We build sprayers for wine growers, who can't find drivers for spraying at dawn and at night. We want a battery-driven wheeled robot that drives itself down the lane and sprays the vines on both sides from two jointed arms, one nozzle on each.

1. Fifty a year, at a middle price. Growers will compare it with a tractor sprayer, but a breakdown in season costs them more than the purchase.
2. A 100 litre tank, and spraying at up to 7 bar.
3. Nozzle height adjustable from 0.9 to 1.4 m while driving, with the jet kept level. Allow 0.3 kg at each nozzle.
4. Six hours on a charge, from the growers' 48 V chargers.
5. Up to 4 km/h. Fully loaded, it must climb and hold on 15 degree slopes, and turn on a level headland within a 2.2 m circle.
6. Rows are 2.2 m apart. With arms folded it must pass a 1.25 m gate. The body without arms stays under 0.9 m high, and must clear 80 mm clods.
7. Empty mass no more than 280 kg, for the growers' trailers.
8. It must take the wheels that dealers stock: 380 x 190 mm tyre, 8 inch rim, 60.2 mm centre hole, four M10 on a 110 mm circle.
9. Rain, dust, spray mist and air up to 40 °C. Spilt liquid must not reach the electrics.
10. Arms will hit posts. A struck arm must be back at work in the field with a cheap spare.
11. It must stop for people ahead and behind. Emergency stops to ISO 13850 at both sides and the rear.
12. The battery comes out with a trolley jack, tank and arms staying on. A dead machine can be towed. The tank drains without tools.
13. We are a farm-machinery fabrication shop with a small machine room. Fifty a year won't pay for steel moulds, and the assembly bay has no crane.

## Design

**What the brief asks of the drive and arms**

I size for 280 kg plus 100 kg of liquid: 380 kg, or 3,730 N.

- Climbing 15 degrees with 10% rolling resistance takes 965 + 360 = 1,325 N, or 126 N m a side at the tyre's 190 mm radius.
- A turn on the spot, with tyres scrubbing at 0.6 friction, takes 0.6 x 3,730 x 850 / (2 x 910) = 1,045 N a side, or 199 N m. Rolling resistance adds 35, which makes 234 N m. This is the peak case.
- I take each arm as 3.2 kg centred 0.6 m out, plus 0.3 kg at 1.074 m. Straight and level, that is 22 N m at the shoulder.

**1. Turn by skidding, with one motor a side**

Steered front wheels at 40 degrees of lock would sweep more than 3.5 m. Turning about its middle, this robot sweeps 1.87 m, set by the tail strip's corners. Four wheel motors would each need nearly a whole side's torque when one wheel alone has grip. One 1.5 kW motor a side, chained to both axles, shares it.

The gearbox's 22.5:1 and 13-to-26-tooth sprockets make 45:1, which gives 67 rpm, 4.8 km/h, and 180 N m rated or 250 peak. If one wheel takes it all, the 10B chain pulls 250 / 0.0659 = 3.8 kN, against 22 kN breaking strength.

Two 320 mm motors don't fit end to end in the 452 mm tub, so one lies ahead of the battery and one behind. The left train is the right one turned end for end, with the same pieces.

**2. Axles that outlast the scrubbing**

With two wheels carrying everything, each sees 1,860 N up and 1,120 N sideways. At the outer bearing that makes 1,860 x 0.095 + 1,120 x 0.19 = 390 N m, or 147 MPa in the 30 mm axle, so it is 42CrMo4. Fatigue at its sharp bearing shoulder, with the drive torque added, is still to be worked out. Two 6206 bearings stand 120 apart in a 6061 housing. An M20 nut at 200 N m clamps the hub with about 50 kN. The hub's bore is wider than the nut's face, so an 8 mm washer bridges it.

**3. Heavy things low, in a welded tub**

Side plates of 4 mm S235, welded to 40 x 40 x 3 rails, hold axles, motors and battery. The 42 kg battery lies between the axles. Lifting it out upward would mean removing tank and deck, so its tray hangs on eight bolts and drops out below.

The HDPE tank sits above on a 5052 cradle. A mast passes through a well in the tank, so the navigation sensor stands on metal and not on plastic that swells.

**4. A shoulder that holds without power**

An emergency stop cuts the arms' supply. A planetary drive would need a brake there; a single-start worm with a lead angle of 4.8 degrees should hold by itself if friction stays above 0.08. If shaking makes it creep in tests, the motor needs a brake. The 50:1 gearhead and 24-tooth wheel make 1,200:1, with 35 N m rated and 60 peak against the 22 needed. At the peak the worm's thrust is 60 / 0.024 = 2.5 kN, taken by angular contact bearings. The 35 x 1.5 upper tube sees 47 MPa.

**5. A light elbow**

A second worm unit of about 2.4 kg would add up to 13 N m at the shoulder and use up its rating. Instead a 22 mm gearmotor with a brake lies inside the upper tube and turns a 3:1 bevel pair: 10 N m rated, against about 5. The upright stands 104 mm ahead of the upper link, so the arm folds past itself. A servo tilts the head 45 degrees each way to keep the jet level.

**6. An arm that gives way to a post**

A spring latch would reset itself but adds weight and wear. Two 3 mm brass pins, 13 mm from the pivot, shear at about 2 x 1.85 kN x 13 mm = 48 N m. That is 94 N at the elbow. The arm then swings up to 60 degrees, and new pins restore it. Fork and ferrule are 7075.

**7. Stopping for people**

A bumper alone would need about 0.5 m of stroke from full speed. So a radar slows the robot to 0.3 m/s first, and the bumper has 50 mm. Its switches open within 4 mm. With 50 ms of delay and 2 m/s² of braking, it stops in 37 more. A second radar and a safety strip guard the tail. All stops open one safety relay, which takes the torque off both motor controllers and drops the 24 V supply of brakes, pump and arms.

**8. Liquid apart from current**

Shut-off valve, strainer and drain cock hang outside the tail panel. Pump and valves stand low at the rear; the electronics stand ahead, under the hood, with the control parts in a sealed box. Each arm's hose is three lengths joined by swivels, so no joint twists it. Power and signal cables run in the same tubes.

**Making fifty a year**

- Frame, tray and guards: S235 sheet, laser cut and bent; frame and tray are welded up with sawn tube. Decks and cradle: 5052. Bends have an inside radius of one thickness.
- Tank and bumper: rotationally moulded HDPE, with even walls of 5 and 4 mm, draft and round edges.
- Hood: 3 mm ASA, vacuum formed over one raised tool, then routed.
- Gearcases, knuckles and elbow housings: milled 6061. Wrists and nozzle heads: milled acetal.
- Cowls, elbow caps and lamp housings: sintered PA12, which needs no mould.
- Bought: motors, gears, chains, bearings, battery, pump, valves and safety parts.

**Assembly and service**

1. Weld and coat the frame; set its rivet nuts.
2. Fit axle units, bumper, motors and chains.
3. Fit pump shelf, front deck and battery cover.
4. Build the arms on the bench and bolt them to their hoop.
5. Lower the cradle with tank and mast; fit the covers and tail guard.
6. Raise the battery from below; fit belly plate and wheels.

For a battery change, the robot stands on blocks high enough for the 228 mm pack to roll out on its jack.

**Check against the brief**

1. Volume: processes suit it. Price: not costed. Breakdowns: the life of chains, bearings and gears is to be worked out.
2. Tank: a working fill of 100 litres fits by its outline; to be measured. With 20 mm less height it would hold about 100 brim full, and a working fill would probably be a few litres short. The 20 mm give 0.55 x 0.7 x 20 = 7.7 litres more. The 7 bar circuit is to be tested.
3. Nozzle height: met; 0.84 to 1.64 m with the upright vertical.
4. Six hours: missed with all loads on; to be tested. 4,800 Wh allows 800 W on average. With every 24 V load on (540 W) and 414 W at the wheels, it lasts five at most. It needs about 150 Ah (6 x 954 W = 5.7 kWh before losses); the room has to be found. The charging socket is to be matched to the growers' plugs and voltage.
5. Speed and climb: met, with 4.8 km/h and 126 of the 180 N m rated. Circle: 1.87 m fits, but at the mass limit the turn takes 234 of the 250 N m peak; to be tested. The brakes hold 8 x 45 = 360 N m a side against 92. A full-load spin on a 15 degree slope would exceed the peak torque.
6. Rows: 1.54 m across at the widest with uprights vertical, which leaves 0.33 m to the middle of each row; to be tested in full leaf. Gate: met, about 1.10 m. Height: met, 802 mm. Clods: 103 mm under the belly screws before the tyres flatten; to be tested.
7. Mass: my budget was 220 kg, but the pieces add up to about 249, or 270 with the larger battery. That leaves 10 kg for its larger tray and straps and for the guards of point 11, which aren't designed yet, so the limit isn't shown to be met; to be weighed.
8. Wheels: met; the hub has a 60 mm pilot and four M10 threads on 110 mm.
9. Weather and heat: to be tested, with a spill at the filler and a burst hose in the tub. The motor controllers, the converter, the main fuse, the contactor and the terminal bar rely on the hood, with no sealed box of their own. The deck has no room for one round them all, so controllers, fuse and contactor are bought sealed to IP65, and the converter must be too. Every stud needs a boot, which isn't in the model yet.
10. Post strikes: pins to be tested, since brass varies. With the nozzle at 0.9 m, a hit on it must reach about 48 / 0.275 = 175 N, and a tightly folded arm may not give at all. So the controller folds it only with the upper link fully raised, inside the tyres' width, and one arm after the other, since each upright swings across the middle. The arm's weight loads the pins too: 22 N m across ears 23 mm apart makes about 1 kN an ear, shared with the pivot pins. At the drive's 60 N m peak it is 2.6 kN, above a shear pin's 1.85, so the sharing has to be worked out before release. Whether the brass tires in normal work is to be tested.
11. Stop buttons: met. The rear one is on a shelf at 620 mm, and the side ones are in pods at 633. At 603 mm, tyres that flatten by more than 3 mm would put them under the standard's 600; now there are 33 to spare, and 20 at the rear. The stopping chain is to be tested. The radar corridor is 1.6 m wide while the arms are out, since they span 1.54 m. At 1.3 m they would reach 0.12 m outside it on each side, and only the shear pins would protect someone standing there. With the arms folded the corridor is 1.2 m, wider than the robot's 1.10 m and narrower than the 1.25 m gate; whether the gate's posts trip it is to be tested. Someone who steps in behind the nose still has only the pins, and the 0.63 m bumper and 0.44 m tail strip don't cover the tyres. Both stay open until guards are designed. Whether leaves trip the corridor is to be tested; if they do, the arms need contact strips and slower driving.
12. Battery, towing and draining: provided for by the drop-out tray, towing ears with brake-release handles, and the drain cock; to be tried.
13. No steel moulds, and no crane for the battery: met, by the processes above and a jack. The other lifts are to be planned.

**Next**

1. Find the room for the 150 Ah battery of point 4, with its tray and straps. The model that follows has the 100 Ah one, and its release waits for the larger.
2. Set the folding of point 10 and the radar corridor of point 11 in the controls before the first robot drives.
3. Before release, work out how the pins of point 10 share the load, and design the guards of point 11.

design.py (build123d, millimetres) builds the pieces and their assembly, and ends with product, the parts list, where each made piece names the folder of its shop programs. Part 1 of 6:

FILE: design.py
"""Vineyard spraying robot: four chain-driven wheels, a 100 litre tank and two jointed arms, each with one nozzle.

The robot faces -y. Left and right are as seen from the front.
"""
from collections import namedtuple
from functools import cache
from math import acos, asin, atan, atan2, cos, degrees, dist, pi, radians, sin, sqrt, tan

from build123d import *


Bore = namedtuple("Bore", "at along d depth kind sink", defaults=("through", 0))
PITCH = {2: 0.4, 3: 0.5, 4: 0.7, 5: 0.8, 6: 1, 8: 1.25, 10: 1.5, 12: 1, 20: 2.5, 9.73: 0.907, 13.16: 1.337, 26.44: 1.814}
CLEAR = {2: 2.4, 3: 3.4, 4: 4.5, 5: 5.5, 6: 6.6, 8: 9, 10: 11}
G18, G14, G34 = 9.73, 13.16, 26.44  # ISO 228 pipe threads G1/8, G1/4 and G3/4
CLINCH_HOLE, STUD_HOLE = 6.4, 5  # for a self-clinching nut M5, and for a self-clinching stud M5
RIVET_NUT_D, RIVET_NUT_HEAD, RIVET_NUT_THREAD = 9, 10, (5, 12)  # blind rivet nut M6 with a flush head; its thread lies between these depths
UP, DOWN, FORE, AFT, RIGHT, LEFT = (0, 0, 1), (0, 0, -1), (0, -1, 0), (0, 1, 0), (1, 0, 0), (-1, 0, 0)
SIDES = (1, -1)  # right, left
ON = (Align.CENTER, Align.CENTER, Align.MIN)
UNDER = (Align.CENTER, Align.CENTER, Align.MAX)

# ---- Stance
TRACK, TYRE_D, TYRE_W = 910, 380, 190
WHEELBASE = 850
AXLE_Y, AXLE_Z = WHEELBASE / 2, TYRE_D / 2
CHEVRONS, CHEVRON_SWEEP, GROOVE_W, LUG_H = 15, 44, 24, 14
RIM_R, RIM_W, RIM_FACE_X = 101.5, 150, 424  # 8 inch rim

SHOULDER_X, SHOULDER_Z = 180, 640
ARM_Y = -180
UPPER_L, UPRIGHT_L = 557, 517
ELBOW_STEP = 104  # the upright stands ahead of the upper link, so that the arm folds
DROOP = {1: 28, -1: 23}  # upper link below level
ELBOW_ANGLE = {1: 61, -1: 67}  # between the links
SHOULDER_RANGE, ELBOW_RANGE, HEAD_TILT = (-60, 35), (15, 170), 45

# ---- Frame: a welded tub under two rails
FRAME_X, FRAME_FRONT, FRAME_TAIL, PLATE_T = 230, -565, 720, 4
INSIDE_X = FRAME_X - PLATE_T
FLOOR_Z, DECK_Z, SIDE_TOP = 110, 350, 343
CHIN_Y, CHIN_Z, LIP_Y = -500, 190, -465
TUBE, TUBE_WALL, TUBE_R, FLOOR_TUBE_H = 40, 3, 6, 20
RAIL_X, RAIL_Z, TRAY_Z = INSIDE_X - TUBE / 2, DECK_Z - TUBE / 2, FLOOR_Z + FLOOR_TUBE_H
TAIL_TUBE_Y, STRAP_Y, SHELF_TUBE_Y = FRAME_TAIL - TUBE / 2, 150, 520
CROSS_TUBE_YS = (FRAME_FRONT + PLATE_T + TUBE / 2, 345)
BELLY_SCREW_X, STRAP_SCREW_X, GUARD_SCREW_X, TAIL_SCREW_X = 100, 146, 170, 120
BELLY_SCREW_YS = (LIP_Y - 12, -STRAP_Y, STRAP_Y, SHELF_TUBE_Y, TAIL_TUBE_Y)
DECK_SCREW_YS, CRADLE_SCREW_YS, CRADLE_SCREW_Z = (-500, -140), (60, 330, 620), 326
TOW_EYE_R, TOW_HOLE = 26, 26  # an ear at each end of both side plates, for towing and lashing
TOW_EYES = [(y, FLOOR_Z + TOW_EYE_R) for y in (-556, 748)]
PAD_CORNERS, PAD_T, PAD_PCD = [(76, -78), (54, 122)], 10, 102  # about the axle: the pad carries the wheel's moment from the floor up to the rail
PAD_PILOT, PAD_BORE = 72, 72.3  # the play outlasts the weld's shrinkage
DECK_T, COVER_T = 3, 2
DECK_TOP = DECK_Z + DECK_T
BATTERY, TRAY_T, STRAP_W = (260, 480, 200), 2, 30
BATTERY_PAD, SIDE_PAD, FOAM_LEFT = (240, STRAP_W, 6), (150, STRAP_W, 6), 2 / 3  # foam is squeezed by a third
PAD_GAP, TRAY_WALL = FOAM_LEFT * SIDE_PAD[2], 38  # the pads take up the 2 by which a battery's case may be off
TRAY_LUG, TRAY_PLAY, TRAY_BOLT_Y, TRAY_BOLT_Z = (84, 22, 8), 0.2, 30, 122  # eight bolts hold the tray between the side plates, and it drops out with the battery
ROOF_X, ROOF_SCREWS = 150, [(x, -138) for x in (-110, 110)]  # the battery's cover, and its middle line from the deck to the gutter under the cradle's lip
ROOF_LINE = [(-150, 354.5), (-118, 354.5), (-95, 368), (-45, 368), (-8, 336.5), (16, 336.5), (16, 349)]
GUARD_X, GUARD_T, GUARD_YS, GUARD_TOP, GUARD_LIP, GUARD_NOTCH = 184, 1.5, (-225, 245), 306, 10, (240, 12)

# ---- Tail guard: it stands behind the valves and the strainer, and carries a safety strip and a radar
TAIL_GUARD_Y, TAIL_GUARD_ZS, TAIL_GUARD_T, TAIL_GUARD_FLANGE, TAIL_GUARD_FOOT = 835, (135, 255), 3, 40, 150
WING_Z, WING_H, WING_FRONT, WING_SCREW_YS, TONGUE = 222, 54, 615, (630, 665, 700), (60, 60)
STRIP, STRIP_RAIL_T, STRIP_SCREW_XS, STRIP_PLUG = (440, 50, 80), 12, (-180, -60, 60, 180), (100, 10, 12)  # plug: x, diameter and length

# ---- Arm hoop: eight screws hold it on the rails, and it lifts off with both arms
HOOP_Y, HOOP_TOP, HOOP_T, HEAD_PLATE_T, FOOT_L = -57, 530, 6, 8, 114
FOOT_HOLES = [(x, y) for x in (-9, 9) for y in (-45, 45)]

# ---- Wheel drive: ISO 606 chain 10B-1, 13 and 26 teeth
CHAIN_P, CHAIN_ROLLER, CHAIN_INNER, CHAIN_W, CHAIN_H = 15.875, 10.16, 9.65, 19.6, 14.6
SHORT_LINKS, LONG_LINKS = 36, 114
SMALL_TEETH, LARGE_TEETH, TOOTH_W, SPROCKET_L, SPROCKET_X = 13, 26, 9, 35, 177
MOTOR_Y, MOTOR_Z, MOTOR_FACE_X, MOTOR_PLATE_T = -307, 236, 156, 8
MOTOR_PILOT, MOTOR_PCD, MOTOR_SHAFT = 80, 100, 25
MOTOR_POSTS, POST_D, MOTOR_SLOT = [(55, 56), (-36, 60), (20, -80)], 20, 12
POST_L = INSIDE_X - MOTOR_FACE_X - MOTOR_PLATE_T
JOCKEY_AT, JOCKEY_TEETH, JOCKEY_BEARING, JOCKEY_HEAD = (305, 214), 13, (16, 40, 18.3), (24, 4)  # an idler sprocket on the long chain's upper run
JOCKEY_TRAVEL = (-24, 36)  # from where it stands with a new chain: up it frees 1.4 links to close the chain, and down it takes up as many; then the chain is shortened by two
AXLE_D, AXLE_BEARING = 30, (30, 62, 16)  # 6206
HOUSING_X, HOUSING_L, HOUSING_D, HOUSING_FLANGE, HOUSING_FLANGE_T = 232, 146, 78, 124, 12
SLEEVE_RING = (40, 20)
OUTER_BEARING_X = 352
HUB_X = OUTER_BEARING_X + AXLE_BEARING[2] + SLEEVE_RING[1]
HUB_L, HUB_D, HUB_FLANGE, HUB_FLANGE_T, HUB_PILOT, STUD_PCD = 42, 56, 134, 12, 60, 110
HUB_WASHER = (21, 44, 8)  # DIN 7349; it bridges the hub's bore, which is wider than the nut's face
AXLE_X, AXLE_L = SPROCKET_X + 1, 287
AXLE_KEYS = [(17, 28), (228, 32)]  # middle and length of each key 8 x 7, DIN 6885
END_WASHER = (38, 4)

# ---- Nose. Corners of the hood's facets on its right half
SHELL_T, SHELL_R, LEAN = 3, 8, 3
NOSE_TIP, NOSE_BROW, NOSE_CHEEK, NOSE_FANG, NOSE_WING = (0, -740, 461), (109, -728, 452), (175, -711, 431), (229, -694, 421), (296, -610, 480)
CREST, CREST_CORNER, VALLEY = (0, -620, 575), (126, -599, 566), (183, -620, 504)
HOOD_TAIL = 0
RIDGE, RIDGE_CORNER, WING_TAIL, SKIRT_TAIL = (0, HOOD_TAIL, 629), (164, HOOD_TAIL, 613), (281, HOOD_TAIL, 542), (295, HOOD_TAIL, 499)
FRONT_CROWN, TOP_CROWN = 400, 800
HOOD_EDGE_Z = NOSE_FANG[2]
HOOD_SLOT = (117, 204, -156)  # for each shoulder: from x, to x, ahead to y
HOOD_SCREW_YS, HOOD_SCREW_Z = (-540, -380, -50), 433
FASCIA_Y, FASCIA_CROWN, FASCIA_SWEEP, FASCIA_BOTTOM = -734, 590, 15, 304
FASCIA_CORNER = ((208, -696, 421), (170, -709, 300), (292, -594, 476))
FASCIA_BROW, FASCIA_CHEEK_TOP, FASCIA_NOTCH, FASCIA_WING = [(0, 460), (95, 452), (125, 441)], 431, 419, [(288, 473), (222, 425)]
LAMP = [(192, 311), (230, 311), (265, 361), (282, 449), (234, 414), (207, 357)]  # the window keeps a rim of sheet at its top and foot
LAMP_R, LENS_T, LENS_LAP, LAMP_RIM, LAMP_DEPTH, LAMP_FLOOR = 3, 3, 3, 6.5, 19, 7
LAMP_SCREWS = [(192, -628), (216, -594)]
LED_BOARD, LED_HOLES, BOARD_T = (110, 16), (-46, 32), 1.6
BADGE_TOP, BADGE_W, BADGE_FOOT, BADGE_H, BADGE_T = 453, 70, 52, 62, 3
PANEL_BOTTOM, PANEL_TOP, PANEL_SCREW_YS, PANEL_SCREW_Z, PANEL_PORT = 304, 446, (-470, -150), 328, (-325, 388)
BUMPER_Y, BUMPER_X, BUMPER_TOP, BUMPER_BOTTOM, BUMPER_CROWN, BUMPER_WALL = -810, 313, 302, 238, 600, 4
BUMPER_CHIN, BUMPER_CHIN_X, BUMPER_CHIN_FOOT = 216, 176, 150
BUMPER_WING_YS, BUMPER_DRAFT = (-779, -680), 3.5  # where each wing leaves the chin and where it ends
INSERT_D, INSERT_L, INSERT_NOSE = 14, 14, 4
RECESS_W, RECESS_H, RECESS_Z, RECESS_DEPTH = 140, 33, 262, 9

# ---- The bumper slides on two rods. About 120 N push it 4 and open its switches; from the 0.3 m/s to which the radar has slowed it, the robot stops in 37 more
BUMPER_TRAVEL, BUFFER = 50, (40, 35)  # free travel; the buffers then give 7, and the carrier lands on the guides
ROD_Z, ROD_D, ROD_TAIL_D, CAM_ANGLE, CAM_LEAD = 262, 20, 14, 30, 2  # each rod's tail is a cam, which lifts a switch's plunger and runs on under it
BUMPER_RODS, BUMPER_BUFFERS = ([(s * x, ROD_Z) for s in SIDES] for x in (140, 200))
CARRIER_T, CARRIER_CORNERS, HEAD_POCKET = 10, [(110, 224), (170, 242), (222, 242), (222, 296)], 22
BUMPER_SCREWS, WASHER_M8 = [(s * 95, z) for z in (280, 242) for s in SIDES], (8.4, 16, 1.6)
GUIDE_D, GUIDE_L, GUIDE_FLANGE, GUIDE_NOSE, GUIDE_PCD, GUIDE_BUSH = 40, 128, (70, 12), (42, 28), 56, (20, 23, 20)
SPRING_WIRE, SPRING_D, SPRING_COILS, SPRING_FREE, SPRING_L, SPRING_ROOM = 2.2, 28.5, 9, 110, BUMPER_TRAVEL + BUFFER[1], 31
CARRIER_BACK = FRAME_FRONT - SPRING_L
BUMPER_BACK = CARRIER_BACK - CARRIER_T
SWITCH_Z, SWITCH_SEAT, SWITCH_NECK, SWITCH_BODY, PLUNGER_D, PLUNGER_TRAVEL = 115, 18.5, (12, 7), (18, 38), 6, 4  # along the guide, and from its axis

# ---- Tank
TANK_FRONT, TANK_TAIL, TANK_WAIST_Z, TANK_WALL, TANK_R = 4, 726, 480, 5, 14
TANK_X, LEDGE_X, LEDGE_Z, LEDGE_CROWN = 283, 276, 600, 9000
HUMP_FOOT_X, HUMP_X, HUMP_TOP, HUMP_BROW, HUMP_BLEND = 158, 128, 711, (12, 668), 25
HUMP_SLOPE, FILLER_UP, FILLER_D, LID_D = 15, 84, 84, 112
MAST_Y, MAST_TUBE, MAST_TOP, MAST_FOOT_D, MAST_PCD = 300, (30, 2), 742, 72, 54
SENSOR_Z, SENSOR_W, SENSOR_H, SENSOR_SCREW_X = 768, 108, 34, 35
SUMP_Z, SUMP_XS, SUMP_MOUTH, SUMP_FOOT = 308, (135, 115), (372, 672), (532, 648)  # half widths, and from y to y, at the floor and at the sump's foot
RAMP_X, RAMP_W, RAMP_YS, RAMP_H = 150, 110, (40, 345), 45  # two ramps stiffen the floor, and turn the last litres aft on a downhill run
TANK_FEET, FOOT_SLOT = [(s * x, y) for x, y in ((70, 70), (165, 520)) for s in SIDES], (6, 10)  # blind inserts, in slots that let the tank grow
CRADLE_YS, CRADLE_LIP, CRADLE_SHIM = (2.5, 727.5), (178, 402), (6.4, 12, 1.6)  # the inner faces of the lips that stop the tank, their half width and top
OUTLET, DRAIN, RETURN, LEVEL = (-80, 612), (80, 612), (-15, 570), (40, 565)
TANK_PORTS, PORT_D, VALVE_Z = (OUTLET, DRAIN, RETURN, LEVEL), 30, 264

# ---- Shoulder drive, about the shoulder's axis; y from the upper tube's plane
WORM_MODULE, WORM_D, WHEEL_TEETH, WHEEL_W, BACKLASH = 2, 24, 24, 22, 0.2
LEAD_ANGLE = degrees(asin(WORM_MODULE / WORM_D))  # under 5 degrees: the worm holds the arm
WORM_LEAD = pi * WORM_MODULE / cos(radians(LEAD_ANGLE))
WORM_X, WORM_Y, WORM_HALF, WORM_HUB, WORM_BORE, WORM_PIN_Z = -36.1, 63, 14, -22, 12, -18
CASE_R, CASE_FRONT, CASE_BACK, CASE_BOTTOM, CASE_ROOM, CASE_COVER_T = 30, 25, 91, -42, 54, 4
CASE_OUTLINE = [(0, 0, CASE_R), (-51, 20, 7), (-56, CASE_BOTTOM + 2, 2), (3, CASE_BOTTOM + 7, 7)]
CASE_SCREWS, COWL_SCREWS, ENCODER_SCREWS = [(-51, 18), (-51, -18), (0, -35)], [(-40, 2), (-30, -70)], [(0, 22), (0, -22)]
FLANGE_SCREWS, FLANGE_SIZE, GEARHEAD_PCD = [(x, y) for x in (-16, 16) for y in (-22, 22)], (44, 56, 6), 36
SHOULDER_BEARING, ELBOW_BEARING, WORM_TOP_BEARING, WORM_FOOT_BEARING = (20, 42, 12), (20, 37, 9), (10, 26, 8), (15, 32, 9)
SHOULDER_BEARING_YS, WORM_TOP_Z, SHIM_T = (38, 76), 15, 2
WORM_RING_H, WORM_RING_BORE, WORM_SHIM, WORM_TANG = 3.5, 14, (22, 32, 0.5), (6, 9)  # the shim is picked in steps of 0.05 and sets the worm's bearings
WORM_CAP, WORM_CAP_PRESS, WORM_CAP_RAMP = (22, 4), 0.2, 30  # a sunk sealing cap shuts the anvil's way to the worm's top bearing, and stops on its outer ring
CASE_DOWEL, CASE_PILOT, PILOT_STEP = (-51, 0), 36, 1.5  # the cover's pilot passes the head plate and centres the encoder
ENCODER_RECESS = 2  # deeper than the pilot stands out of the thinnest head plate
COWL_BOTTOM, COWL_L, COWL_WALL = -95, 76, 2.5
POD_AT, POD_D = (38, 157, -7), 38  # the cowl's pod for a stop button, which stays over 600 from the ground on flattened tyres

# ---- Knuckles, hollow shafts and tubes
KNUCKLE_R, KNUCKLE_NOSE, KNUCKLE_FLAT, KNUCKLE_FRONT, KNUCKLE_BACK, KNUCKLE_ROUND = 25, 31, 36, -21, 23, 12
SOCKET_D, SOCKET_FLOOR, KNUCKLE_PIN_X = 28, 13, 18
SHAFT_D, SHAFT_BORE, SHAFT_LAND, SHAFT_FLANGE, SHAFT_FLANGE_T, SHAFT_PCD = 20, 13, 24, 45, 4, 35
SHAFT_SCREW_ANGLES, SHAFT_Y = (60, 135, 225, 300), KNUCKLE_BACK - SHAFT_FLANGE_T
STOP_PCD, STOP_ANGLE, STOP_PIN, STOP_DEPTH, STOP_GROOVE = 38, 92.5, (5, 18), 5, 5.5  # pins in the knuckle run in an arc in the housing, which ends with the range
FERRULE_END, SPIGOT_L, BOND = 64, 28, 0.1  # BOND: play of a bonded seat
# The upper link's root is a fork under a rubber boot: at 48 N m fore or aft two brass pins shear, and the arm swings 60 degrees out of the way
FORK_FLOOR, PIVOT_Z, SHEAR_ARM, EAR_R, TONGUE_R, BREAK_END, BREAK_ANGLE = 36, 45, 13, 18, 8.5, 68, 60
FORK_GAP, TONGUE_W, TONGUE_GAP, PIVOT_D, SHEAR_D, BREAK_PIN_L, BOOT_T = 23, 22.9, 13.2, 6, 3, 10, 1
STOP_PRESS, SHEAR_PRESS = 0.02, 0.06  # the shear pin's three ridges are drawn as an even oversize
PIVOT_PRESS = 0.02  # the fork is reamed under size, and grips its pivot pins
UPPER_TUBE, UPRIGHT_TUBE, SLEEVE_TUBE = (35, 1.5), (30, 2), (35, 1.5)
COLLAR_X, COLLAR_L, COLLAR_D = 324, 22, 38

# ---- Elbow drive, about the elbow's axis; the upper tube lies toward -x
BEVEL_TEETH, PINION_TEETH, BEVEL_FACE, PINION_Y = 42, 14, 6, -4  # module 1
ELBOW_NOSE, ELBOW_FLAT, ELBOW_BACK, ELBOW_ROOM, ELBOW_CAP_T = 35, 38, 25, 44, 4
ELBOW_FRONT = CASE_FRONT - ELBOW_STEP
ELBOW_BEARING_YS, ELBOW_CAP_SCREWS = (-66, -40), [(-28.5, 7), (-28.5, -7)]
CARTRIDGE_D, CARTRIDGE_PLAY, CARTRIDGE_NOSE, CARTRIDGE_FLANGE = 32, 0.03, 24, (56, 6)
# A pilot, four screws and a dowel hold the elbow on the link. The 83 N m that can twist it before the break-back gives are 135 MPa in the dowel alone
CARTRIDGE_SCREWS, CARTRIDGE_DOWEL_Y, CARTRIDGE_DOWEL = [(y, z) for y in (-17.5, 17.5) for z in (-14, 14)], -22, (6, 14)
WEEP_D, WEEP_Y, WEEP_ANGLE = 3, -26, 60  # a weep hole in each flank of the gear room; the upper one is plugged
CARTRIDGE_END, DISC_T = FERRULE_END + SPIGOT_L, 5
PINION_BACK, PINION_NOSE, PINION_END, TANG_W, TANG_L = CARTRIDGE_NOSE - 1, 15.8, CARTRIDGE_END - 1, 4, 8
TUBE_SCREWS, TUBE_PLAY = [(angle, FERRULE_END + z) for z in (7, 21) for angle in (120, 240)], 0.4  # the upper tube comes off here, to reach the motor
HOSE_WAY, WIRE_WAY, DISC_SCREWS = (11, 0, 8), (7.6, 8.6, 7), [(2, 12.7), (2, -12.7)]
TUBULAR_SCREWS = [(PINION_Y + 8.5 * cos(radians(a)), 8.5 * sin(radians(a))) for a in (45, 135, 225, 315)]

# ---- Wrist, about the head's axis; the sleeve lies toward -x
HEAD_SIZE, HEAD_R, HEAD_YS, NOZZLE_Y = 50, 14, (-52, -17), -39
WRIST_W, WRIST_YS, WRIST_NECK, WRIST_SPIGOT, FLUSH_X = 35, (-16, 19), -60, 15, -44
SPINDLE_D, SPINDLE_YS, SPINDLE_COLLAR, FEED_Y = 12, (-36, 18.5), (18, 9), -3
SPINDLE_NOSE_D, SPINDLE_STEP_Y, HEAD_SCREW_Y, SERVO_SCREWS = 10, -28, -23, [(-26, 9), (-26, -9)]
SPINDLE_SEALS = [(-32, SPINDLE_NOSE_D), (-11, SPINDLE_D), (5, SPINDLE_D)]  # y and bore; the first keeps the head's screw dry
LEAD_WAY, LEAD_PORT, PORT_SEAL = (10.5, 7), (-19, 10), (11, 1.5)  # y and diameter, x and diameter: the servo's lead runs inside, and plugs in behind an O-ring

# ---- Electrics and plumbing
BOX, BOX_AT, BOX_LIP, MOUNT_H = (300, 260, 92), (0, -340), 20, 15
BOX_Z = DECK_TOP + MOUNT_H
BOX_FEET = [(x, y) for x in (-128, 128) for y in (-108, 108)]
LID_SCREWS = [(sx * x, sy * y) for x, y in ((161, 70), (85, 141)) for sx in SIDES for sy in SIDES]
LID_T, LID_SPACER = 3, (5.3, 10)  # spacers in the gasket set its squeeze
SOCKETS_Z, SOCKETS_WINDOW, SOCKETS_SCREW_X, GASKET_T = 50, (244, 56), 132, 3
POWER_SOCKET, POWER_SOCKET_TAIL, POWER_THREAD = (-BOX[0] / 2, -85, 62), (20, 12), (23, 14)  # the 24 V come in by an M23 power connector
ANTENNA_AT, ANTENNA_STUD = (0, -20), 12
CONTROL_BOARD, CONTROL_BOARD_AT, STANDOFF_H = (130, 90), (-45, 45), 12
CONTROL_BOARD_HOLES = [(x, y) for x in (-60, 60) for y in (-40, 40)]
Unit = namedtuple("Unit", "at size screws")  # a bought unit with tapped feet: its place, its case and its screws
IN_BOX = {"Fuse block": Unit((-85, -55), (56, 80, 34), [(0, -28), (0, 28)]),
          "Contactor pair": Unit((-8, -55), (60, 70, 56), [(0, -24), (0, 24)]),
          "Computer": Unit((85, -40), (90, 100, 45), [(0, -35), (0, 35)]),
          "Safety relay": Unit((85, 55), (90, 45, 70), [(-30, 0), (30, 0)])}
CONTROLLER_X, CONTROLLER = 85, Unit((0, -618), (140, 85, 55), [(x, y) for x in (-55, 55) for y in (-30, 30)])
ON_DECK = {"Main fuse": Unit((256, -185), (34, 80, 35), [(0, -28), (0, 28)]),
           "Contactor": Unit((256, -430), (46, 70, 55), [(0, -25), (0, 25)]),
           "Minus bar": Unit((-256, -420), (34, 110, 30), [(0, -40), (0, 40)]),
           "Converter": Unit((-206, -222), (80, 130, 36), [(x, y) for x in (-30, 30) for y in (-50, 50)])}
RADAR = Unit((0, -643), (48, 50, 40), [(0, -17), (0, 17)])  # hangs under the deck and looks through the fascia
TAIL_RADAR = RADAR._replace(at=(0, 802))  # stands on the tail guard and looks aft
ON_SHELF = {"Pump": Unit((-15, 440), (230, 96, 104), [(x, y) for x in (-10, 70) for y in (-36, 36)]),
            "Regulator": Unit((RETURN[0], RETURN[1]), (44, 44, 70), [(-12, 0), (12, 0)]),
            "Flow meter": Unit((70, RETURN[1]), (50, 40, 55), [(-15, 0), (15, 0)]),
            "Valve block": Unit((165, RETURN[1]), (70, 40, 55), [(-22, 0), (22, 0)])}
SHELF_X, SHELF_FRONT, SHELF_WAIST, HAND_HOLE, HAND_HOLE_Y = 215, 385, (155, 505), (220, 70), 640
DECK_FRONT, DECK_TAIL, DECK_CORNER, DECK_WAYS, GROMMET_D = -670, -122, (176, -504), [(-142, -498), (142, -498)], 36
PUMP_PORT_X, SUCTION_Z, PRESSURE_Z, KNOB_Z, CLAMP_W = -110, 215, 160, 178, 8
BRAKE_HANDLES, BUTTON_HOLE = [(s * 170, 270) for s in SIDES], 22.3
TAIL_WAYS, TAIL_WAY_D = [(0, 288), (-25, 288), (0, 144)], 12  # for the stop line, the reset button's and the tail radar's
STOP_POST, STOP_POST_ZS = (190, 30, 50), (360, 620)  # width, flanges and shelf
STOP_POST_STUDS = [(x, z) for x in (-82, 82) for z in (372, 392)]  # beside the post's flanges, and flush on the tank's side of the cradle's lip
RESET_X, BEACON_X = -65, 65


# ======== Shapes that many pieces share

def place(at, z=UP, x=None):
    return Plane(at, x_dir=x, z_dir=z).location


def polar(r, angle):
    return r * cos(radians(angle)), r * sin(radians(angle))


def circle_of(diameter, count, start=0):
    return [polar(diameter / 2, start + 360 * k / count) for k in range(count)]


def broken(points):
    """A profile of (r, z) corners; a third number is that corner's chamfer."""
    out = []
    for k, (r, z, *size) in enumerate(points):
        if not size:
            out.append((r, z))
            continue
        for other in (points[k - 1], points[(k + 1) % len(points)]):
            share = size[0] / dist((r, z), other[:2])
            out.append((r + (other[0] - r) * share, z + (other[1] - z) * share))
    return out


def half_section(points):
    """The sketch to revolve about z."""
    with BuildSketch(Plane.XZ) as sketch:
        with BuildLine():
            Polyline(*broken(points), close=True)
        make_face()
    return sketch.sketch


def turned(points):
    with BuildPart() as part:
        revolve(half_section(points), Axis.Z)
    return part.part


def ring(bore, outside, length, edge=0.3):
    return [(bore / 2, 0, edge), (outside / 2, 0, edge), (outside / 2, length, edge), (bore / 2, length, edge)]


def outline(points, radius=0):
    with BuildSketch() as sketch:
        with BuildLine():
            Polyline(*points, close=True)
        make_face()
        if radius:
            fillet(sketch.vertices(), radius)
    face = sketch.sketch.face()
    return face if face.normal_at().Z > 0 else -face


def both_halves(points):
    return [*points, *((-x, y) for x, y in reversed(points) if x)]


def wrap(circles):
    """The outline that a band takes round circles (x, y, r), listed anticlockwise."""
    pairs = list(zip(circles, circles[1:] + circles[:1]))
    normals = [degrees(atan2(b[1] - a[1], b[0] - a[0]) - acos((a[2] - b[2]) / dist(a[:2], b[:2]))) for a, b in pairs]
    touch = lambda c, angle: Vector(c[:2]) + Vector(polar(c[2], angle))
    with BuildSketch() as sketch:
        with BuildLine():
            for k, (a, b) in enumerate(pairs):
                if a[2]:
                    CenterArc(a[:2], a[2], normals[k - 1], (normals[k] - normals[k - 1]) % 360)
                Line(touch(a, normals[k]), touch(b, normals[k]))
        make_face()
    return sketch.sketch.face()


def across(y):
    """A sketch plane square to y: its x and y are the piece's x and z, and it extrudes forward."""
    return Plane.XZ.offset(-y)


def core_of(hole):
    """The drill that goes before a tap or reamer, and its depth to the shoulder."""
    if "tapped" in hole.kind:
        return round(hole.d - PITCH[hole.d] + 0.01, 1), hole.depth + 1.7 * PITCH[hole.d] * ("blind" in hole.kind)
    if "reamed" in hole.kind:
        return round(hole.d - 0.2, 1), hole.depth + 0.8 * ("blind" in hole.kind)
    return hole.d, hole.depth


def drill(holes):
    """Cuts holes into the piece that is being built. Blind ones end in the drill's point."""
    for hole in holes:
        (core, deep), r = core_of(hole), hole.d / 2
        mouth = [(hole.sink / 2, -0.5), (hole.sink / 2, 0), (r, hole.sink / 2 - r)] if hole.sink else [(r, -0.5)]
        step = [(core / 2, hole.depth), (core / 2, deep)] if deep > hole.depth else []
        tip = deep + 0.3 * core * ("blind" in hole.kind)
        add(place(hole.at, hole.along) * turned([(0, -0.5), *mouth, (r, hole.depth), *step, (0, tip)]), mode=Mode.SUBTRACT)


def flat_holes(spots, d, thickness, kind="through", sink=0):
    return [Bore((x, y, thickness), DOWN, d, thickness, kind, sink) for x, y in spots]


def folded(points, thickness):
    """The section of a bent sheet along its centre line; each bend's inside radius is one thickness."""
    corners = [Vector(p) for p in points]
    ways = [(b - a).normalized() for a, b in zip(corners, corners[1:])]
    leads = [0, *(1.5 * thickness * tan(radians(a.get_angle(b)) / 2) for a, b in zip(ways, ways[1:])), 0]
    with BuildSketch() as sketch:
        with BuildLine():
            ends = []
            for half in (thickness / 2, -thickness / 2):
                flats = [(corners[k] + way * leads[k] + Vector(-way.Y, way.X) * half, corners[k + 1] - way * leads[k + 1] + Vector(-way.Y, way.X) * half) for k, way in enumerate(ways)]
                for flat in flats:
                    Line(*flat)
                for way, before, after in zip(ways, flats, flats[1:]):
                    TangentArc(before[1], after[0], tangent=way)
                ends.append((flats[0][0], flats[-1][1]))
            for end in zip(*ends):
                Line(*end)
        make_face()
    face = sketch.sketch.face()
    return face if face.normal_at().Z > 0 else -face


def box_tube(width, height, length):
    """Hollow section along y, about its middle."""
    with BuildPart() as part:
        with BuildSketch(Plane.XZ):
            RectangleRounded(width, height, TUBE_R)
            RectangleRounded(width - 2 * TUBE_WALL, height - 2 * TUBE_WALL, TUBE_R - TUBE_WALL, mode=Mode.SUBTRACT)
        extrude(amount=length / 2, both=True)
    return part.part


def round_tube(size, length, holes=()):
    with BuildPart() as part:
        with BuildSketch():
            Circle(size[0] / 2)
            Circle(size[0] / 2 - size[1], mode=Mode.SUBTRACT)
        extrude(amount=length)
        drill(holes)
    return part.part


def key_seat(z, length, width, floor):
    """Cuts a round-ended key seat into the +x side of a shaft along z."""
    with BuildSketch(Plane.YZ.offset(floor)) as seat:
        with Locations((0, z)):
            SlotOverall(length, width, rotation=90)
    extrude(seat.sketch, amount=10, mode=Mode.SUBTRACT)


def keyway(width, top, z0, z1):
    """Cuts a hub's keyway toward +x."""
    with Locations((0, 0, z0)):
        Box(top, width, z1 - z0, align=(Align.MIN, Align.CENTER, Align.MIN), mode=Mode.SUBTRACT)


def facet(a, b, c):
    """The plane through three corners that run anticlockwise, seen from outside."""
    a, b, c = Vector(a), Vector(b), Vector(c)
    return Plane(a, x_dir=b - a, z_dir=(b - a).cross(c - a))


def span(a, b):
    """The facet that runs level across the robot, through two points (y, z); from a to b is up the front and back over the top."""
    return facet((0, *a), (1, *a), (0, *b))


def flank(a, b):
    """The facet that runs along the robot, through two points (x, z); from a to b is up the right side."""
    return facet((a[0], 0, a[1]), (a[0], 1, a[1]), (b[0], 0, b[1]))


def hull(facets, inset, radius):
    """A convex body, alike on both sides of x = 0, with rounded edges. A facet paired with a radius is crowned across."""
    with BuildPart() as body:
        Box(3000, 3000, 3000)
        for plane in (f for f in facets if isinstance(f, Plane)):
            at, way = plane.origin, plane.z_dir
            for side in SIDES if abs(way.X) > 1e-6 else (1,):
                split(bisect_by=Plane((side * at.X, at.Y, at.Z), z_dir=(side * way.X, way.Y, way.Z)).offset(-radius), keep=Keep.BOTTOM)
        for plane, crown in (f for f in facets if isinstance(f, tuple)):
            with BuildSketch(Plane(plane.offset(-crown).origin, x_dir=-plane.z_dir, z_dir=plane.y_dir)):
                Circle(crown - radius)
            extrude(amount=1500, both=True, mode=Mode.INTERSECT)
        offset(amount=radius - inset, kind=Kind.ARC)
    return body.part


# ======== Frame

def rivet_hole(at, along):
    return Bore(at, along, RIVET_NUT_D, PLATE_T, sink=RIVET_NUT_HEAD)


SIDE_RIVETS = [(y, CRADLE_SCREW_Z) for y in CRADLE_SCREW_YS] + [(y, WING_Z) for y in WING_SCREW_YS]
TRAY_BOLT_YS = [e * STRAP_Y + s * TRAY_BOLT_Y for e in SIDES for s in SIDES]


def side_plate_holes(side):
    """Drilled from the plate's outer face."""
    outside, inward = PLATE_T * (side > 0), (0, 0, -side)
    return [rivet_hole((y, z, outside), inward) for y, z in SIDE_RIVETS] + [Bore((y, TRAY_BOLT_Z, outside), inward, CLEAR[8], PLATE_T) for y in TRAY_BOLT_YS]


def side_plate(side):
    """Drawn flat: x runs aft and y up. The right motor lies ahead of the battery, the left one behind it."""
    with BuildPart() as part:
        with BuildSketch():
            add(outline([(FRAME_FRONT, SIDE_TOP), (FRAME_FRONT, CHIN_Z), (CHIN_Y, FLOOR_Z), (FRAME_TAIL, FLOOR_Z), (FRAME_TAIL, SIDE_TOP)], 3))
            add(wrap([(*TOW_EYES[0], TOW_EYE_R), (LIP_Y, FLOOR_Z, 0), (FRAME_FRONT + PLATE_T, CHIN_Z + TUBE / 2, 0)]))
            add(wrap([(TAIL_TUBE_Y, FLOOR_Z, 0), (*TOW_EYES[1], TOW_EYE_R), (TAIL_TUBE_Y, CHIN_Z + TUBE / 2, 0)]))
            with Locations(*TOW_EYES):
                Circle(TOW_HOLE / 2, mode=Mode.SUBTRACT)
            with Locations((-AXLE_Y, AXLE_Z), (AXLE_Y, AXLE_Z)):
                Circle(PAD_PILOT / 2 + 2, mode=Mode.SUBTRACT)
            with Locations(*((side * (MOTOR_Y + y), MOTOR_Z + z) for y, z in MOTOR_POSTS)):
                SlotCenterToCenter(MOTOR_SLOT, CLEAR[10], mode=Mode.SUBTRACT)
            with Locations((side * JOCKEY_AT[0], JOCKEY_AT[1] + sum(JOCKEY_TRAVEL) / 2)):
                SlotCenterToCenter(JOCKEY_TRAVEL[1] - JOCKEY_TRAVEL[0], CLEAR[10], rotation=90, mode=Mode.SUBTRACT)
        extrude(amount=PLATE_T)
        drill(side_plate_holes(side))
    return part.part


def make_right_side_plate():
    return side_plate(1)


def make_left_side_plate():
    return side_plate(-1)


FRONT_PLATE_HOLES = [rivet_hole((s * BELLY_SCREW_X, BELLY_SCREW_YS[0], FLOOR_Z), UP) for s in SIDES]
GUIDE_SCREWS = circle_of(GUIDE_PCD, 4, 45)
GUIDE_SPOTS = [(x + a, z + b) for x, z in BUMPER_RODS for a, b in GUIDE_SCREWS]


def make_front_plate():
    half = PLATE_T / 2
    section = folded([(FRAME_FRONT + half, DECK_Z - 1), (FRAME_FRONT + half, CHIN_Z + 1), (CHIN_Y + 1, FLOOR_Z + half), (LIP_Y, FLOOR_Z + half)], PLATE_T)
    with BuildPart() as part:
        extrude(Plane.YZ * section, amount=INSIDE_X, both=True)
        drill([Bore((x, FRAME_FRONT, z), AFT, d, PLATE_T) for spots, d in ((BUMPER_RODS, GUIDE_D + 0.5), (GUIDE_SPOTS, CLEAR[6]), (BUMPER_BUFFERS, CLEAR[8])) for x, z in spots] + FRONT_PLATE_HOLES)
    return part.part


RAIL_FRONT = FRAME_FRONT + PLATE_T
RAIL_L, RAIL_MID = FRAME_TAIL - RAIL_FRONT, (FRAME_TAIL + RAIL_FRONT) / 2
CROSS_L, FLOOR_TUBE_L, THROUGH_WALL = 2 * RAIL_X - TUBE, 2 * INSIDE_X, TUBE_WALL + 1
RAIL_HOLES = [rivet_hole((x, y - RAIL_MID, TUBE / 2), DOWN) for x, y in [(0, y) for y in DECK_SCREW_YS] + [(x, HOOP_Y + y) for x, y in FOOT_HOLES]]
RAIL_HOLES += [Bore((TUBE / 2, y - RAIL_MID, CRADLE_SCREW_Z - RAIL_Z), LEFT, 14, TUBE) for y in CRADLE_SCREW_YS]  # room for the side plate's rivet nuts
TAIL_HOLES = [rivet_hole((TUBE / 2, s * TAIL_SCREW_X, 0), LEFT) for s in SIDES]


def floor_holes(*xs):
    below = [rivet_hole((0, s * BELLY_SCREW_X, -FLOOR_TUBE_H / 2), UP) for s in SIDES]
    return below + [rivet_hole((0, s * x, FLOOR_TUBE_H / 2), DOWN) for s in SIDES for x in xs]


FLOOR_TUBE_HOLES, TAIL_FLOOR_TUBE_HOLES = floor_holes(STRAP_SCREW_X), floor_holes(STRAP_SCREW_X) + TAIL_HOLES
TRAY_TUBE_HOLES, TRAY_TUBE_L = floor_holes(STRAP_SCREW_X, GUARD_SCREW_X), 2 * (INSIDE_X - TRAY_PLAY - TRAY_LUG[2])


def frame_tube(height, length, holes=()):
    with BuildPart() as part:
        add(box_tube(TUBE, height, length))
        drill(holes)
    return part.part


def make_rail():
    return frame_tube(TUBE, RAIL_L, RAIL_HOLES)


def make_cross_tube():
    return frame_tube(TUBE, CROSS_L)


def make_tail_cross_tube():
    return frame_tube(TUBE, CROSS_L, TAIL_HOLES)


def make_floor_tube():
    return frame_tube(FLOOR_TUBE_H, FLOOR_TUBE_L, FLOOR_TUBE_HOLES)


def make_tail_floor_tube():
    return frame_tube(FLOOR_TUBE_H, FLOOR_TUBE_L, TAIL_FLOOR_TUBE_HOLES)


def make_tray_tube():
    return frame_tube(FLOOR_TUBE_H, TRAY_TUBE_L, TRAY_TUBE_HOLES)


TRAY_LUG_HOLES = flat_holes([(s * TRAY_BOLT_Y, TRAY_BOLT_Z - FLOOR_Z) for s in SIDES], 8, TRAY_LUG[2], "tapped")


def make_tray_lug():
    with BuildPart() as part:
        with BuildSketch():
            RectangleRounded(*TRAY_LUG[:2], 3, align=(Align.CENTER, Align.MIN))
        extrude(amount=TRAY_LUG[2])
        drill(TRAY_LUG_HOLES)
    return part.part


PAD_HOLES = flat_holes(circle_of(PAD_PCD, 6), 8, PAD_T, "tapped")


def make_axle_pad():
    with BuildPart() as part:
        extrude(outline(both_halves(PAD_CORNERS), 10), amount=PAD_T)
        drill(flat_holes([(0, 0)], PAD_BORE, PAD_T, sink=PAD_BORE + 1) + PAD_HOLES)
    return part.part


def make_battery_tray():
    end = BATTERY[1] / 2 + PAD_GAP + TRAY_T / 2
    with BuildPart() as part:
        extrude(Plane.YZ * folded([(-end, TRAY_WALL), (-end, TRAY_T / 2), (end, TRAY_T / 2), (end, TRAY_WALL)], TRAY_T), amount=BATTERY[0] / 2 - 10, both=True)
        with BuildSketch():
            RectangleRounded(160, 200, 20)
        extrude(amount=TRAY_T, mode=Mode.SUBTRACT)
    return part.part


def make_battery_pad():
    with BuildPart() as part:
        Box(*BATTERY_PAD, align=ON)
    return part.part


def make_side_pad():
    with BuildPart() as part:
        Box(*SIDE_PAD, align=ON)
    return part.part


def make_battery_cover():
    """A roof over the battery and its leads. What runs down the tank's front or through the hood's slots leaves it at the sides."""
    with BuildPart() as part:
        extrude(Plane.YZ * folded(ROOF_LINE, SHELL_T), amount=ROOF_X, both=True)
        drill([Bore((x, y, DECK_TOP), UP, 6, SHELL_T) for x, y in ROOF_SCREWS])
    return part.part


STRAP_H = TRAY_T + BATTERY[2] + FOAM_LEFT * BATTERY_PAD[2]


def make_battery_strap():
    leg, top, foot = BATTERY[0] / 2 + PAD_GAP + TRAY_T / 2, STRAP_H + TRAY_T / 2, STRAP_SCREW_X + 10
    line = [(-foot, TRAY_T / 2), (-leg, TRAY_T / 2), (-leg, top), (leg, top), (leg, TRAY_T / 2), (foot, TRAY_T / 2)]
    with BuildPart() as part:
        extrude(Plane.XZ * folded(line, TRAY_T), amount=STRAP_W / 2, both=True)
        drill(flat_holes([(s * STRAP_SCREW_X, 0) for s in SIDES], CLEAR[6], TRAY_T))
    return part.part


def make_chain_guard():
    """It stands on the tray and passes the chain on its way down. A hand reaches the battery's plugs through the notch in its foot."""
    line = [(GUARD_SCREW_X - 11, GUARD_T / 2), (GUARD_X, GUARD_T / 2), (GUARD_X, GUARD_TOP - TRAY_Z), (GUARD_X + GUARD_LIP, GUARD_TOP - TRAY_Z)]
    with BuildPart() as part:
        extrude(across(GUARD_YS[1]) * folded(line, GUARD_T), amount=GUARD_YS[1] - GUARD_YS[0])
        with Locations((GUARD_SCREW_X, 0)):
            Box(TUBE, *GUARD_NOTCH, align=ON, mode=Mode.SUBTRACT)
        drill(flat_holes([(GUARD_SCREW_X, s * STRAP_Y) for s in SIDES], CLEAR[6], GUARD_T))
    return part.part


BELLY_SCREWS = [(s * BELLY_SCREW_X, y) for y in BELLY_SCREW_YS for s in SIDES]


def make_belly_plate():
    with BuildPart() as part:
        extrude(outline(both_halves([(FRAME_X, CHIN_Y + 2), (FRAME_X, FRAME_TAIL)]), 6), amount=DECK_T)
        drill(flat_holes(BELLY_SCREWS, CLEAR[6], DECK_T))
        drill(flat_holes([(0, -AXLE_Y), (0, 620)], 12, DECK_T))  # drains
    return part.part


TAIL_SCREWS = [(s * TAIL_SCREW_X, z) for z in (FLOOR_Z + FLOOR_TUBE_H / 2, RAIL_Z) for s in SIDES]


def make_tail_panel():
    """Drawn flat: y is up. The valves and the strainer hang outside it, so that nothing is spilt in the tub."""
    with BuildPart() as part:
        with BuildSketch():
            add(outline(both_halves([(INSIDE_X - 1, FLOOR_Z - DECK_T), (INSIDE_X - 1, DECK_Z - 1)]), 5))
            with Locations(*((s * 165, 190) for s in SIDES)), GridLocations(16, 0, 5, 1):
                SlotOverall(90, 7, rotation=90, mode=Mode.SUBTRACT)  # air for the pump
        extrude(amount=COVER_T)
        drill(flat_holes(TAIL_SCREWS, CLEAR[6], COVER_T) + flat_holes(BRAKE_HANDLES, BUTTON_HOLE, COVER_T) + flat_holes(TAIL_WAYS, TAIL_WAY_D, COVER_T))
        drill(flat_holes([(x, VALVE_Z) for x, _ in (OUTLET, DRAIN)], 27, COVER_T) + flat_holes([(OUTLET[0], SUCTION_Z), (RETURN[0], KNOB_Z)], 30, COVER_T))
    return part.part


def feet_of(units):
    return [(unit.at[0] + x, unit.at[1] + y) for unit in units for x, y in unit.screws]

def make_tail_guard():
    """A channel that bears the drive's whole push, on two wings. Valves and handles are worked from above it, and strainer and drain from below."""
    t, (bottom, top), wing_foot = TAIL_GUARD_T, TAIL_GUARD_ZS, WING_Z - WING_H / 2
    face, wing, half, edge = TAIL_GUARD_Y - t / 2, FRAME_X + t / 2, FRAME_X - 2 * t, TAIL_GUARD_Y - TAIL_GUARD_FLANGE
    with BuildPart() as part:
        extrude(Plane.YZ * folded([(edge, bottom + t / 2), (face, bottom + t / 2), (face, top - t / 2), (edge, top - t / 2)], t), amount=half, both=True)
        for side in SIDES:  # its lower corners leave room for a strap in the towing ears
            corner = [(TAIL_GUARD_FOOT, bottom), (TAIL_GUARD_FOOT, bottom + 4 * t), (half - 4 * t, wing_foot), (half, wing_foot), (half, bottom)]
            extrude(across(TAIL_GUARD_Y) * outline([(side * x, z) for x, z in corner]), amount=TAIL_GUARD_FLANGE, mode=Mode.SUBTRACT)
        extrude(Pos(0, 0, wing_foot) * folded([(-wing, WING_FRONT), (-wing, face), (wing, face), (wing, WING_FRONT)], t), amount=WING_H)
        with Locations((0, TAIL_GUARD_Y - TONGUE[1], top)):
            Box(TONGUE[0], TONGUE[1] - TAIL_GUARD_FLANGE, t, align=(Align.CENTER, Align.MIN, Align.MAX))
        drill([Bore((s * (FRAME_X + t), y, WING_Z), (-s, 0, 0), CLEAR[6] + 0.4, t) for s in SIDES for y in WING_SCREW_YS])
        drill([Bore((x, TAIL_GUARD_Y, WING_Z), FORE, d, t) for xs, d in ((STRIP_SCREW_XS, CLEAR[5]), (STRIP_PLUG[:1], STRIP_PLUG[1] + 2)) for x in xs])
        drill([Bore((x, y, top), DOWN, d, t) for spots, d in ((feet_of([TAIL_RADAR]), CLEAR[5]), ([TAIL_RADAR.at], 17)) for x, y in spots])
        drill([Bore((*feet_of([TAIL_RADAR])[1], bottom), UP, 8, t)])  # a drain, through which a driver reaches the radar's screw
    return part.part


SHELF_SCREWS = [(s * STRAP_SCREW_X, y) for y in (SHELF_TUBE_Y, TAIL_TUBE_Y) for s in SIDES]


def make_pump_shelf():
    waist_x, waist_y = SHELF_WAIST
    with BuildPart() as part:
        extrude(outline(both_halves([(waist_x, SHELF_FRONT), (waist_x, waist_y), (SHELF_X, waist_y), (SHELF_X, FRAME_TAIL - 4)]), 6), amount=DECK_T)
        with BuildSketch(), Locations((0, HAND_HOLE_Y)):
            RectangleRounded(*HAND_HOLE, 15)  # to reach the hose clamps from below
        extrude(amount=DECK_T, mode=Mode.SUBTRACT)
        drill(flat_holes(SHELF_SCREWS, CLEAR[6], DECK_T) + flat_holes(feet_of(ON_SHELF.values()), CLEAR[5], DECK_T))
    return part.part


def skirt(side=1, inset=0):
    """The leaning plane of the hood's skirt, with x aft on the right and forward on the left, and y up; the side panel and the deck's flange lie under it."""
    way = Vector(side * cos(radians(LEAN)), 0, sin(radians(LEAN)))
    return Plane(Vector(side * skirt_x(0), 0, 0) - way * inset, x_dir=(0, side, 0), z_dir=way)


def skirt_x(z, inset=0):
    return NOSE_WING[0] + (NOSE_WING[2] - z) * tan(radians(LEAN)) - inset / cos(radians(LEAN))


def on_skirt(side, y, z, inset):
    """Where a screw that enters the skirt at y and z passes the layer that lies inset under it."""
    return Vector(side * skirt_x(z), y, z) - skirt(side).z_dir * inset


CONTROLLERS = [CONTROLLER._replace(at=(s * CONTROLLER_X, CONTROLLER.at[1])) for s in SIDES]
DECK_SCREWS = [(s * RAIL_X, y) for s in SIDES for y in DECK_SCREW_YS]
MOUNTS = [(BOX_AT[0] + x, BOX_AT[1] + y) for x, y in BOX_FEET]
LAMP_FEET = [(s * x, y) for s in SIDES for x, y in LAMP_SCREWS]


def make_front_deck():
    inset, middle, corner_x, corner_y = SHELL_T + COVER_T, DECK_Z + DECK_T / 2, *DECK_CORNER
    edge = [(skirt_x(z, inset + DECK_T / 2), z) for z in (middle, PANEL_SCREW_Z - 13)]
    with BuildPart() as part:
        extrude(across(DECK_TAIL) * folded([*((-x, z) for x, z in edge[::-1]), *edge], DECK_T), amount=DECK_TAIL - DECK_FRONT)
        with BuildSketch():
            add(outline(both_halves([(corner_x, DECK_FRONT), (edge[0][0] - 9, corner_y), (BUMPER_X, corner_y), (BUMPER_X, DECK_TAIL + 1)])))
        extrude(amount=2 * DECK_Z, mode=Mode.INTERSECT)
        for spots, d in ((DECK_SCREWS + MOUNTS, CLEAR[6]), (feet_of([*CONTROLLERS, *ON_DECK.values(), RADAR]), CLEAR[5]), (LAMP_FEET + ROOF_SCREWS, CLINCH_HOLE), (DECK_WAYS, GROMMET_D), ([RADAR.at], 17)):
            drill([Bore((x, y, DECK_TOP), DOWN, d, DECK_T) for x, y in spots])
        drill([Bore(on_skirt(s, y, PANEL_SCREW_Z, inset), -skirt(s).z_dir, CLINCH_HOLE, DECK_T + 0.5) for s in SIDES for y in PANEL_SCREW_YS])
    return part.part


MAST_SCREWS = circle_of(MAST_PCD, 4, 45)
CRADLE_X, CRADLE_BACK = FRAME_X + CRADLE_SHIM[2] + DECK_T, CRADLE_YS[1] + DECK_T  # a washer on each screw, picked to suit, fills the play over the frame


def make_tank_cradle():
    """Its lips stop the tank fore and aft, and the front one dams what is spilt."""
    x, middle, low = CRADLE_X - DECK_T / 2, DECK_Z + DECK_T / 2, CRADLE_SCREW_Z - 12
    (front, back), (lip_x, lip_top) = (CRADLE_YS[0] - DECK_T / 2, CRADLE_YS[1] + DECK_T / 2), CRADLE_LIP
    with BuildPart() as part:
        extrude(across(CRADLE_YS[1] - DECK_T) * folded([(-x, low), (-x, middle), (x, middle), (x, low)], DECK_T), amount=CRADLE_YS[1] - CRADLE_YS[0] - 2 * DECK_T)
        extrude(Plane.YZ * folded([(front, lip_top), (front, middle), (back, middle), (back, lip_top)], DECK_T), amount=lip_x, both=True)
        with BuildSketch(Plane.XY.offset(DECK_Z)):
            with Locations((0, sum(SUMP_MOUTH) / 2)):
                RectangleRounded(2 * SUMP_XS[0] + 12, SUMP_MOUTH[1] - SUMP_MOUTH[0] + 12, 10)
            with Locations(*TANK_FEET):
                SlotCenterToCenter(*FOOT_SLOT, rotation=90)
        extrude(amount=DECK_T, mode=Mode.SUBTRACT)
        for spots, d in (([(0, MAST_Y)], 26), ([(x, MAST_Y + y) for x, y in MAST_SCREWS], CLEAR[6])):
            drill([Bore((x, y, DECK_TOP), DOWN, d, DECK_T) for x, y in spots])
        drill([Bore((s * CRADLE_X, y, CRADLE_SCREW_Z), (-s, 0, 0), CLEAR[6], DECK_T) for s in SIDES for y in CRADLE_SCREW_YS])
        drill([Bore((x, CRADLE_BACK, z), FORE, STUD_HOLE, DECK_T) for x, z in STOP_POST_STUDS])
    return part.part


TAIL_BUTTON, RESET_BUTTON, BEACON = ((x, CRADLE_BACK + 27, STOP_POST_ZS[1]) for x in (0, RESET_X, BEACON_X))


def make_stop_post():
    """A channel behind the tank; its shelf carries the tail's stop button at hand height, ISO 13850, and the reset button and the beacon, out of the arms' reach."""
    (width, flange, shelf), (foot, top), t = STOP_POST, STOP_POST_ZS, COVER_T
    half, web = (width - t) / 2, CRADLE_BACK + t / 2
    with BuildPart() as part:
        extrude(Pos(0, 0, foot) * folded([(-half, CRADLE_BACK + flange), (-half, web), (half, web), (half, CRADLE_BACK + flange)], t), amount=top - foot - 2 * t)
        extrude(Plane.YZ * folded([(web, top - flange), (web, top - t / 2), (CRADLE_BACK + shelf, top - t / 2)], t), amount=half - 2 * t, both=True)
        drill([Bore(at, DOWN, BUTTON_HOLE, t) for at in (TAIL_BUTTON, RESET_BUTTON, BEACON)] + [Bore((x, CRADLE_BACK, z), AFT, CLEAR[5], t) for x, z in STOP_POST_STUDS])
    return part.part


def make_hoop_foot():
    with BuildPart() as part:
        with BuildSketch():
            RectangleRounded(TUBE + 8, FOOT_L, 5)
        extrude(amount=HOOP_T)
        drill(flat_holes(FOOT_HOLES, CLEAR[6], HOOP_T) + flat_holes([(0, 0)], 8, HOOP_T))
    return part.part


POST_H = HOOP_TOP - DECK_Z - HOOP_T
HOOP_BAR_HOLES = [Bore((0, 0, -TUBE / 2), UP, 5, THROUGH_WALL)]  # vent


def make_hoop_post():
    return frame_tube(TUBE, POST_H)


def make_hoop_bar():
    return frame_tube(TUBE, CROSS_L, HOOP_BAR_HOLES)


def at_shoulders(spots):
    return [(s * (SHOULDER_X + x), SHOULDER_Z + z) for s in SIDES for x, z in spots]


HEAD_PLATE_HOLES = flat_holes(at_shoulders(ENCODER_SCREWS), 3, HEAD_PLATE_T, "tapped") + flat_holes(at_shoulders(COWL_SCREWS), 4, HEAD_PLATE_T, "tapped")
HEAD_PLATE_HOLES += flat_holes(at_shoulders(CASE_SCREWS), CLEAR[5], HEAD_PLATE_T) + flat_holes(at_shoulders([CASE_DOWEL]), 5.1, HEAD_PLATE_T)


def make_head_plate():
    """Drawn flat: y is up. Each horn has the outline of the gearcase that it carries."""
    inner, outer, top = SHOULDER_X - 58, SHOULDER_X + 10, SHOULDER_Z - 35
    with BuildPart() as part:
        with BuildSketch():
            add(outline(both_halves([(INSIDE_X - 8, HOOP_TOP - TUBE + 8), (INSIDE_X - 8, HOOP_TOP - 8), (outer, HOOP_TOP + 6), (outer, top), (inner, top), (inner, 570), (inner - 25, 545)])))
            for side in SIDES:
                add(wrap([(side * (SHOULDER_X + x), SHOULDER_Z + z, r) for x, z, r in CASE_OUTLINE][::side]))
        extrude(amount=HEAD_PLATE_T)
        drill(flat_holes(at_shoulders([(0, 0)]), CASE_PILOT + 0.3, HEAD_PLATE_T) + HEAD_PLATE_HOLES)
    return part.part


# ======== Wheel drive. Round pieces lie along z, which points outboard

SEAT = 0.005  # a bearing's ring is tight on its seat by twice this
AXLE_COLLAR = (HOUSING_X + AXLE_BEARING[2] - AXLE_X, OUTER_BEARING_X - AXLE_X)
AXLE_THREAD = HUB_X + HUB_L - 6 - AXLE_X
AXLE_SEATS = [(0, AXLE_COLLAR[0]), (AXLE_COLLAR[1], AXLE_THREAD)]
AXLE_PROFILE = [(0, 0), (AXLE_D / 2 + SEAT, 0, 1), (AXLE_D / 2 + SEAT, AXLE_COLLAR[0]), (18, AXLE_COLLAR[0], 0.5), (18, AXLE_COLLAR[1], 0.5), (AXLE_D / 2 + SEAT, AXLE_COLLAR[1]),
                (AXLE_D / 2 + SEAT, AXLE_THREAD, 1), (8.2, AXLE_THREAD), (8.2, AXLE_THREAD + 5), (10, AXLE_THREAD + 5), (10, AXLE_L, 1.8), (0, AXLE_L)]
AXLE_HOLES = [Bore((0, 0, 0), UP, 10, 20, "tapped blind")]
AXLE_KEY_FLOOR = AXLE_D / 2 - 4


def make_axle():
    with BuildPart() as part:
        revolve(half_section(AXLE_PROFILE), Axis.Z)
        drill(AXLE_HOLES)
        for middle, length in AXLE_KEYS:
            key_seat(middle, length, 8, AXLE_KEY_FLOOR)
    return part.part


HOUSING_PILOT = FRAME_X + PAD_T - HOUSING_X
AXLE_SEAT, OUTER_SEAT_Z = AXLE_BEARING[1] / 2 - SEAT, OUTER_BEARING_X - HOUSING_X
HOUSING_PROFILE = [(AXLE_SEAT, 0, 0.8), (PAD_PILOT / 2, 0, 0.8), (PAD_PILOT / 2, HOUSING_PILOT), (HOUSING_FLANGE / 2, HOUSING_PILOT, 0.5), (HOUSING_FLANGE / 2, HOUSING_PILOT + HOUSING_FLANGE_T, 1.5),
                   (HOUSING_D / 2, HOUSING_PILOT + HOUSING_FLANGE_T, 3), (HOUSING_D / 2, HOUSING_L, 2), (AXLE_SEAT, HOUSING_L, 0.8), (AXLE_SEAT, OUTER_SEAT_Z), (AXLE_SEAT - 3.5, OUTER_SEAT_Z),
                   (AXLE_SEAT - 3.5, AXLE_BEARING[2]), (AXLE_SEAT, AXLE_BEARING[2])]
HOUSING_HOLES = [Bore((x, y, HOUSING_PILOT), UP, CLEAR[8], HOUSING_FLANGE_T) for x, y in circle_of(PAD_PCD, 6)]


def make_axle_housing():
    with BuildPart() as part:
        revolve(half_section(HOUSING_PROFILE), Axis.Z)
        drill(HOUSING_HOLES)
    return part.part


SLEEVE_RING_PROFILE = ring(AXLE_D + 0.06, *SLEEVE_RING, 0.6)


def make_axle_sleeve():
    return turned(SLEEVE_RING_PROFILE)


HUB_FACE, HUB_BORE, HUB_KEYWAY = RIM_FACE_X - HUB_X, AXLE_D + 0.04, AXLE_D / 2 + 3.3
HUB_PROFILE = [(HUB_BORE / 2, 0, 0.8), (HUB_D / 2, 0, 1.5), (HUB_D / 2, HUB_FACE - HUB_FLANGE_T, 3), (HUB_FLANGE / 2, HUB_FACE - HUB_FLANGE_T, 1), (HUB_FLANGE / 2, HUB_FACE, 1),
               (HUB_PILOT / 2, HUB_FACE), (HUB_PILOT / 2, HUB_L, 1), (HUB_BORE / 2, HUB_L, 0.8)]
HUB_HOLES = [Bore((x, y, HUB_FACE), DOWN, 10, HUB_FLANGE_T, "tapped") for x, y in circle_of(STUD_PCD, 4, 45)]


def make_hub():
    with BuildPart() as part:
        revolve(half_section(HUB_PROFILE), Axis.Z)
        keyway(8, HUB_KEYWAY, 0, HUB_L)
        drill(HUB_HOLES)
    return part.part


def make_end_washer():
    return round_tube((END_WASHER[0], (END_WASHER[0] - CLEAR[10]) / 2), END_WASHER[1])


MOTOR_PLATE_HOLES = flat_holes(circle_of(MOTOR_PCD, 4, 45) + MOTOR_POSTS, 10.5, MOTOR_PLATE_T)
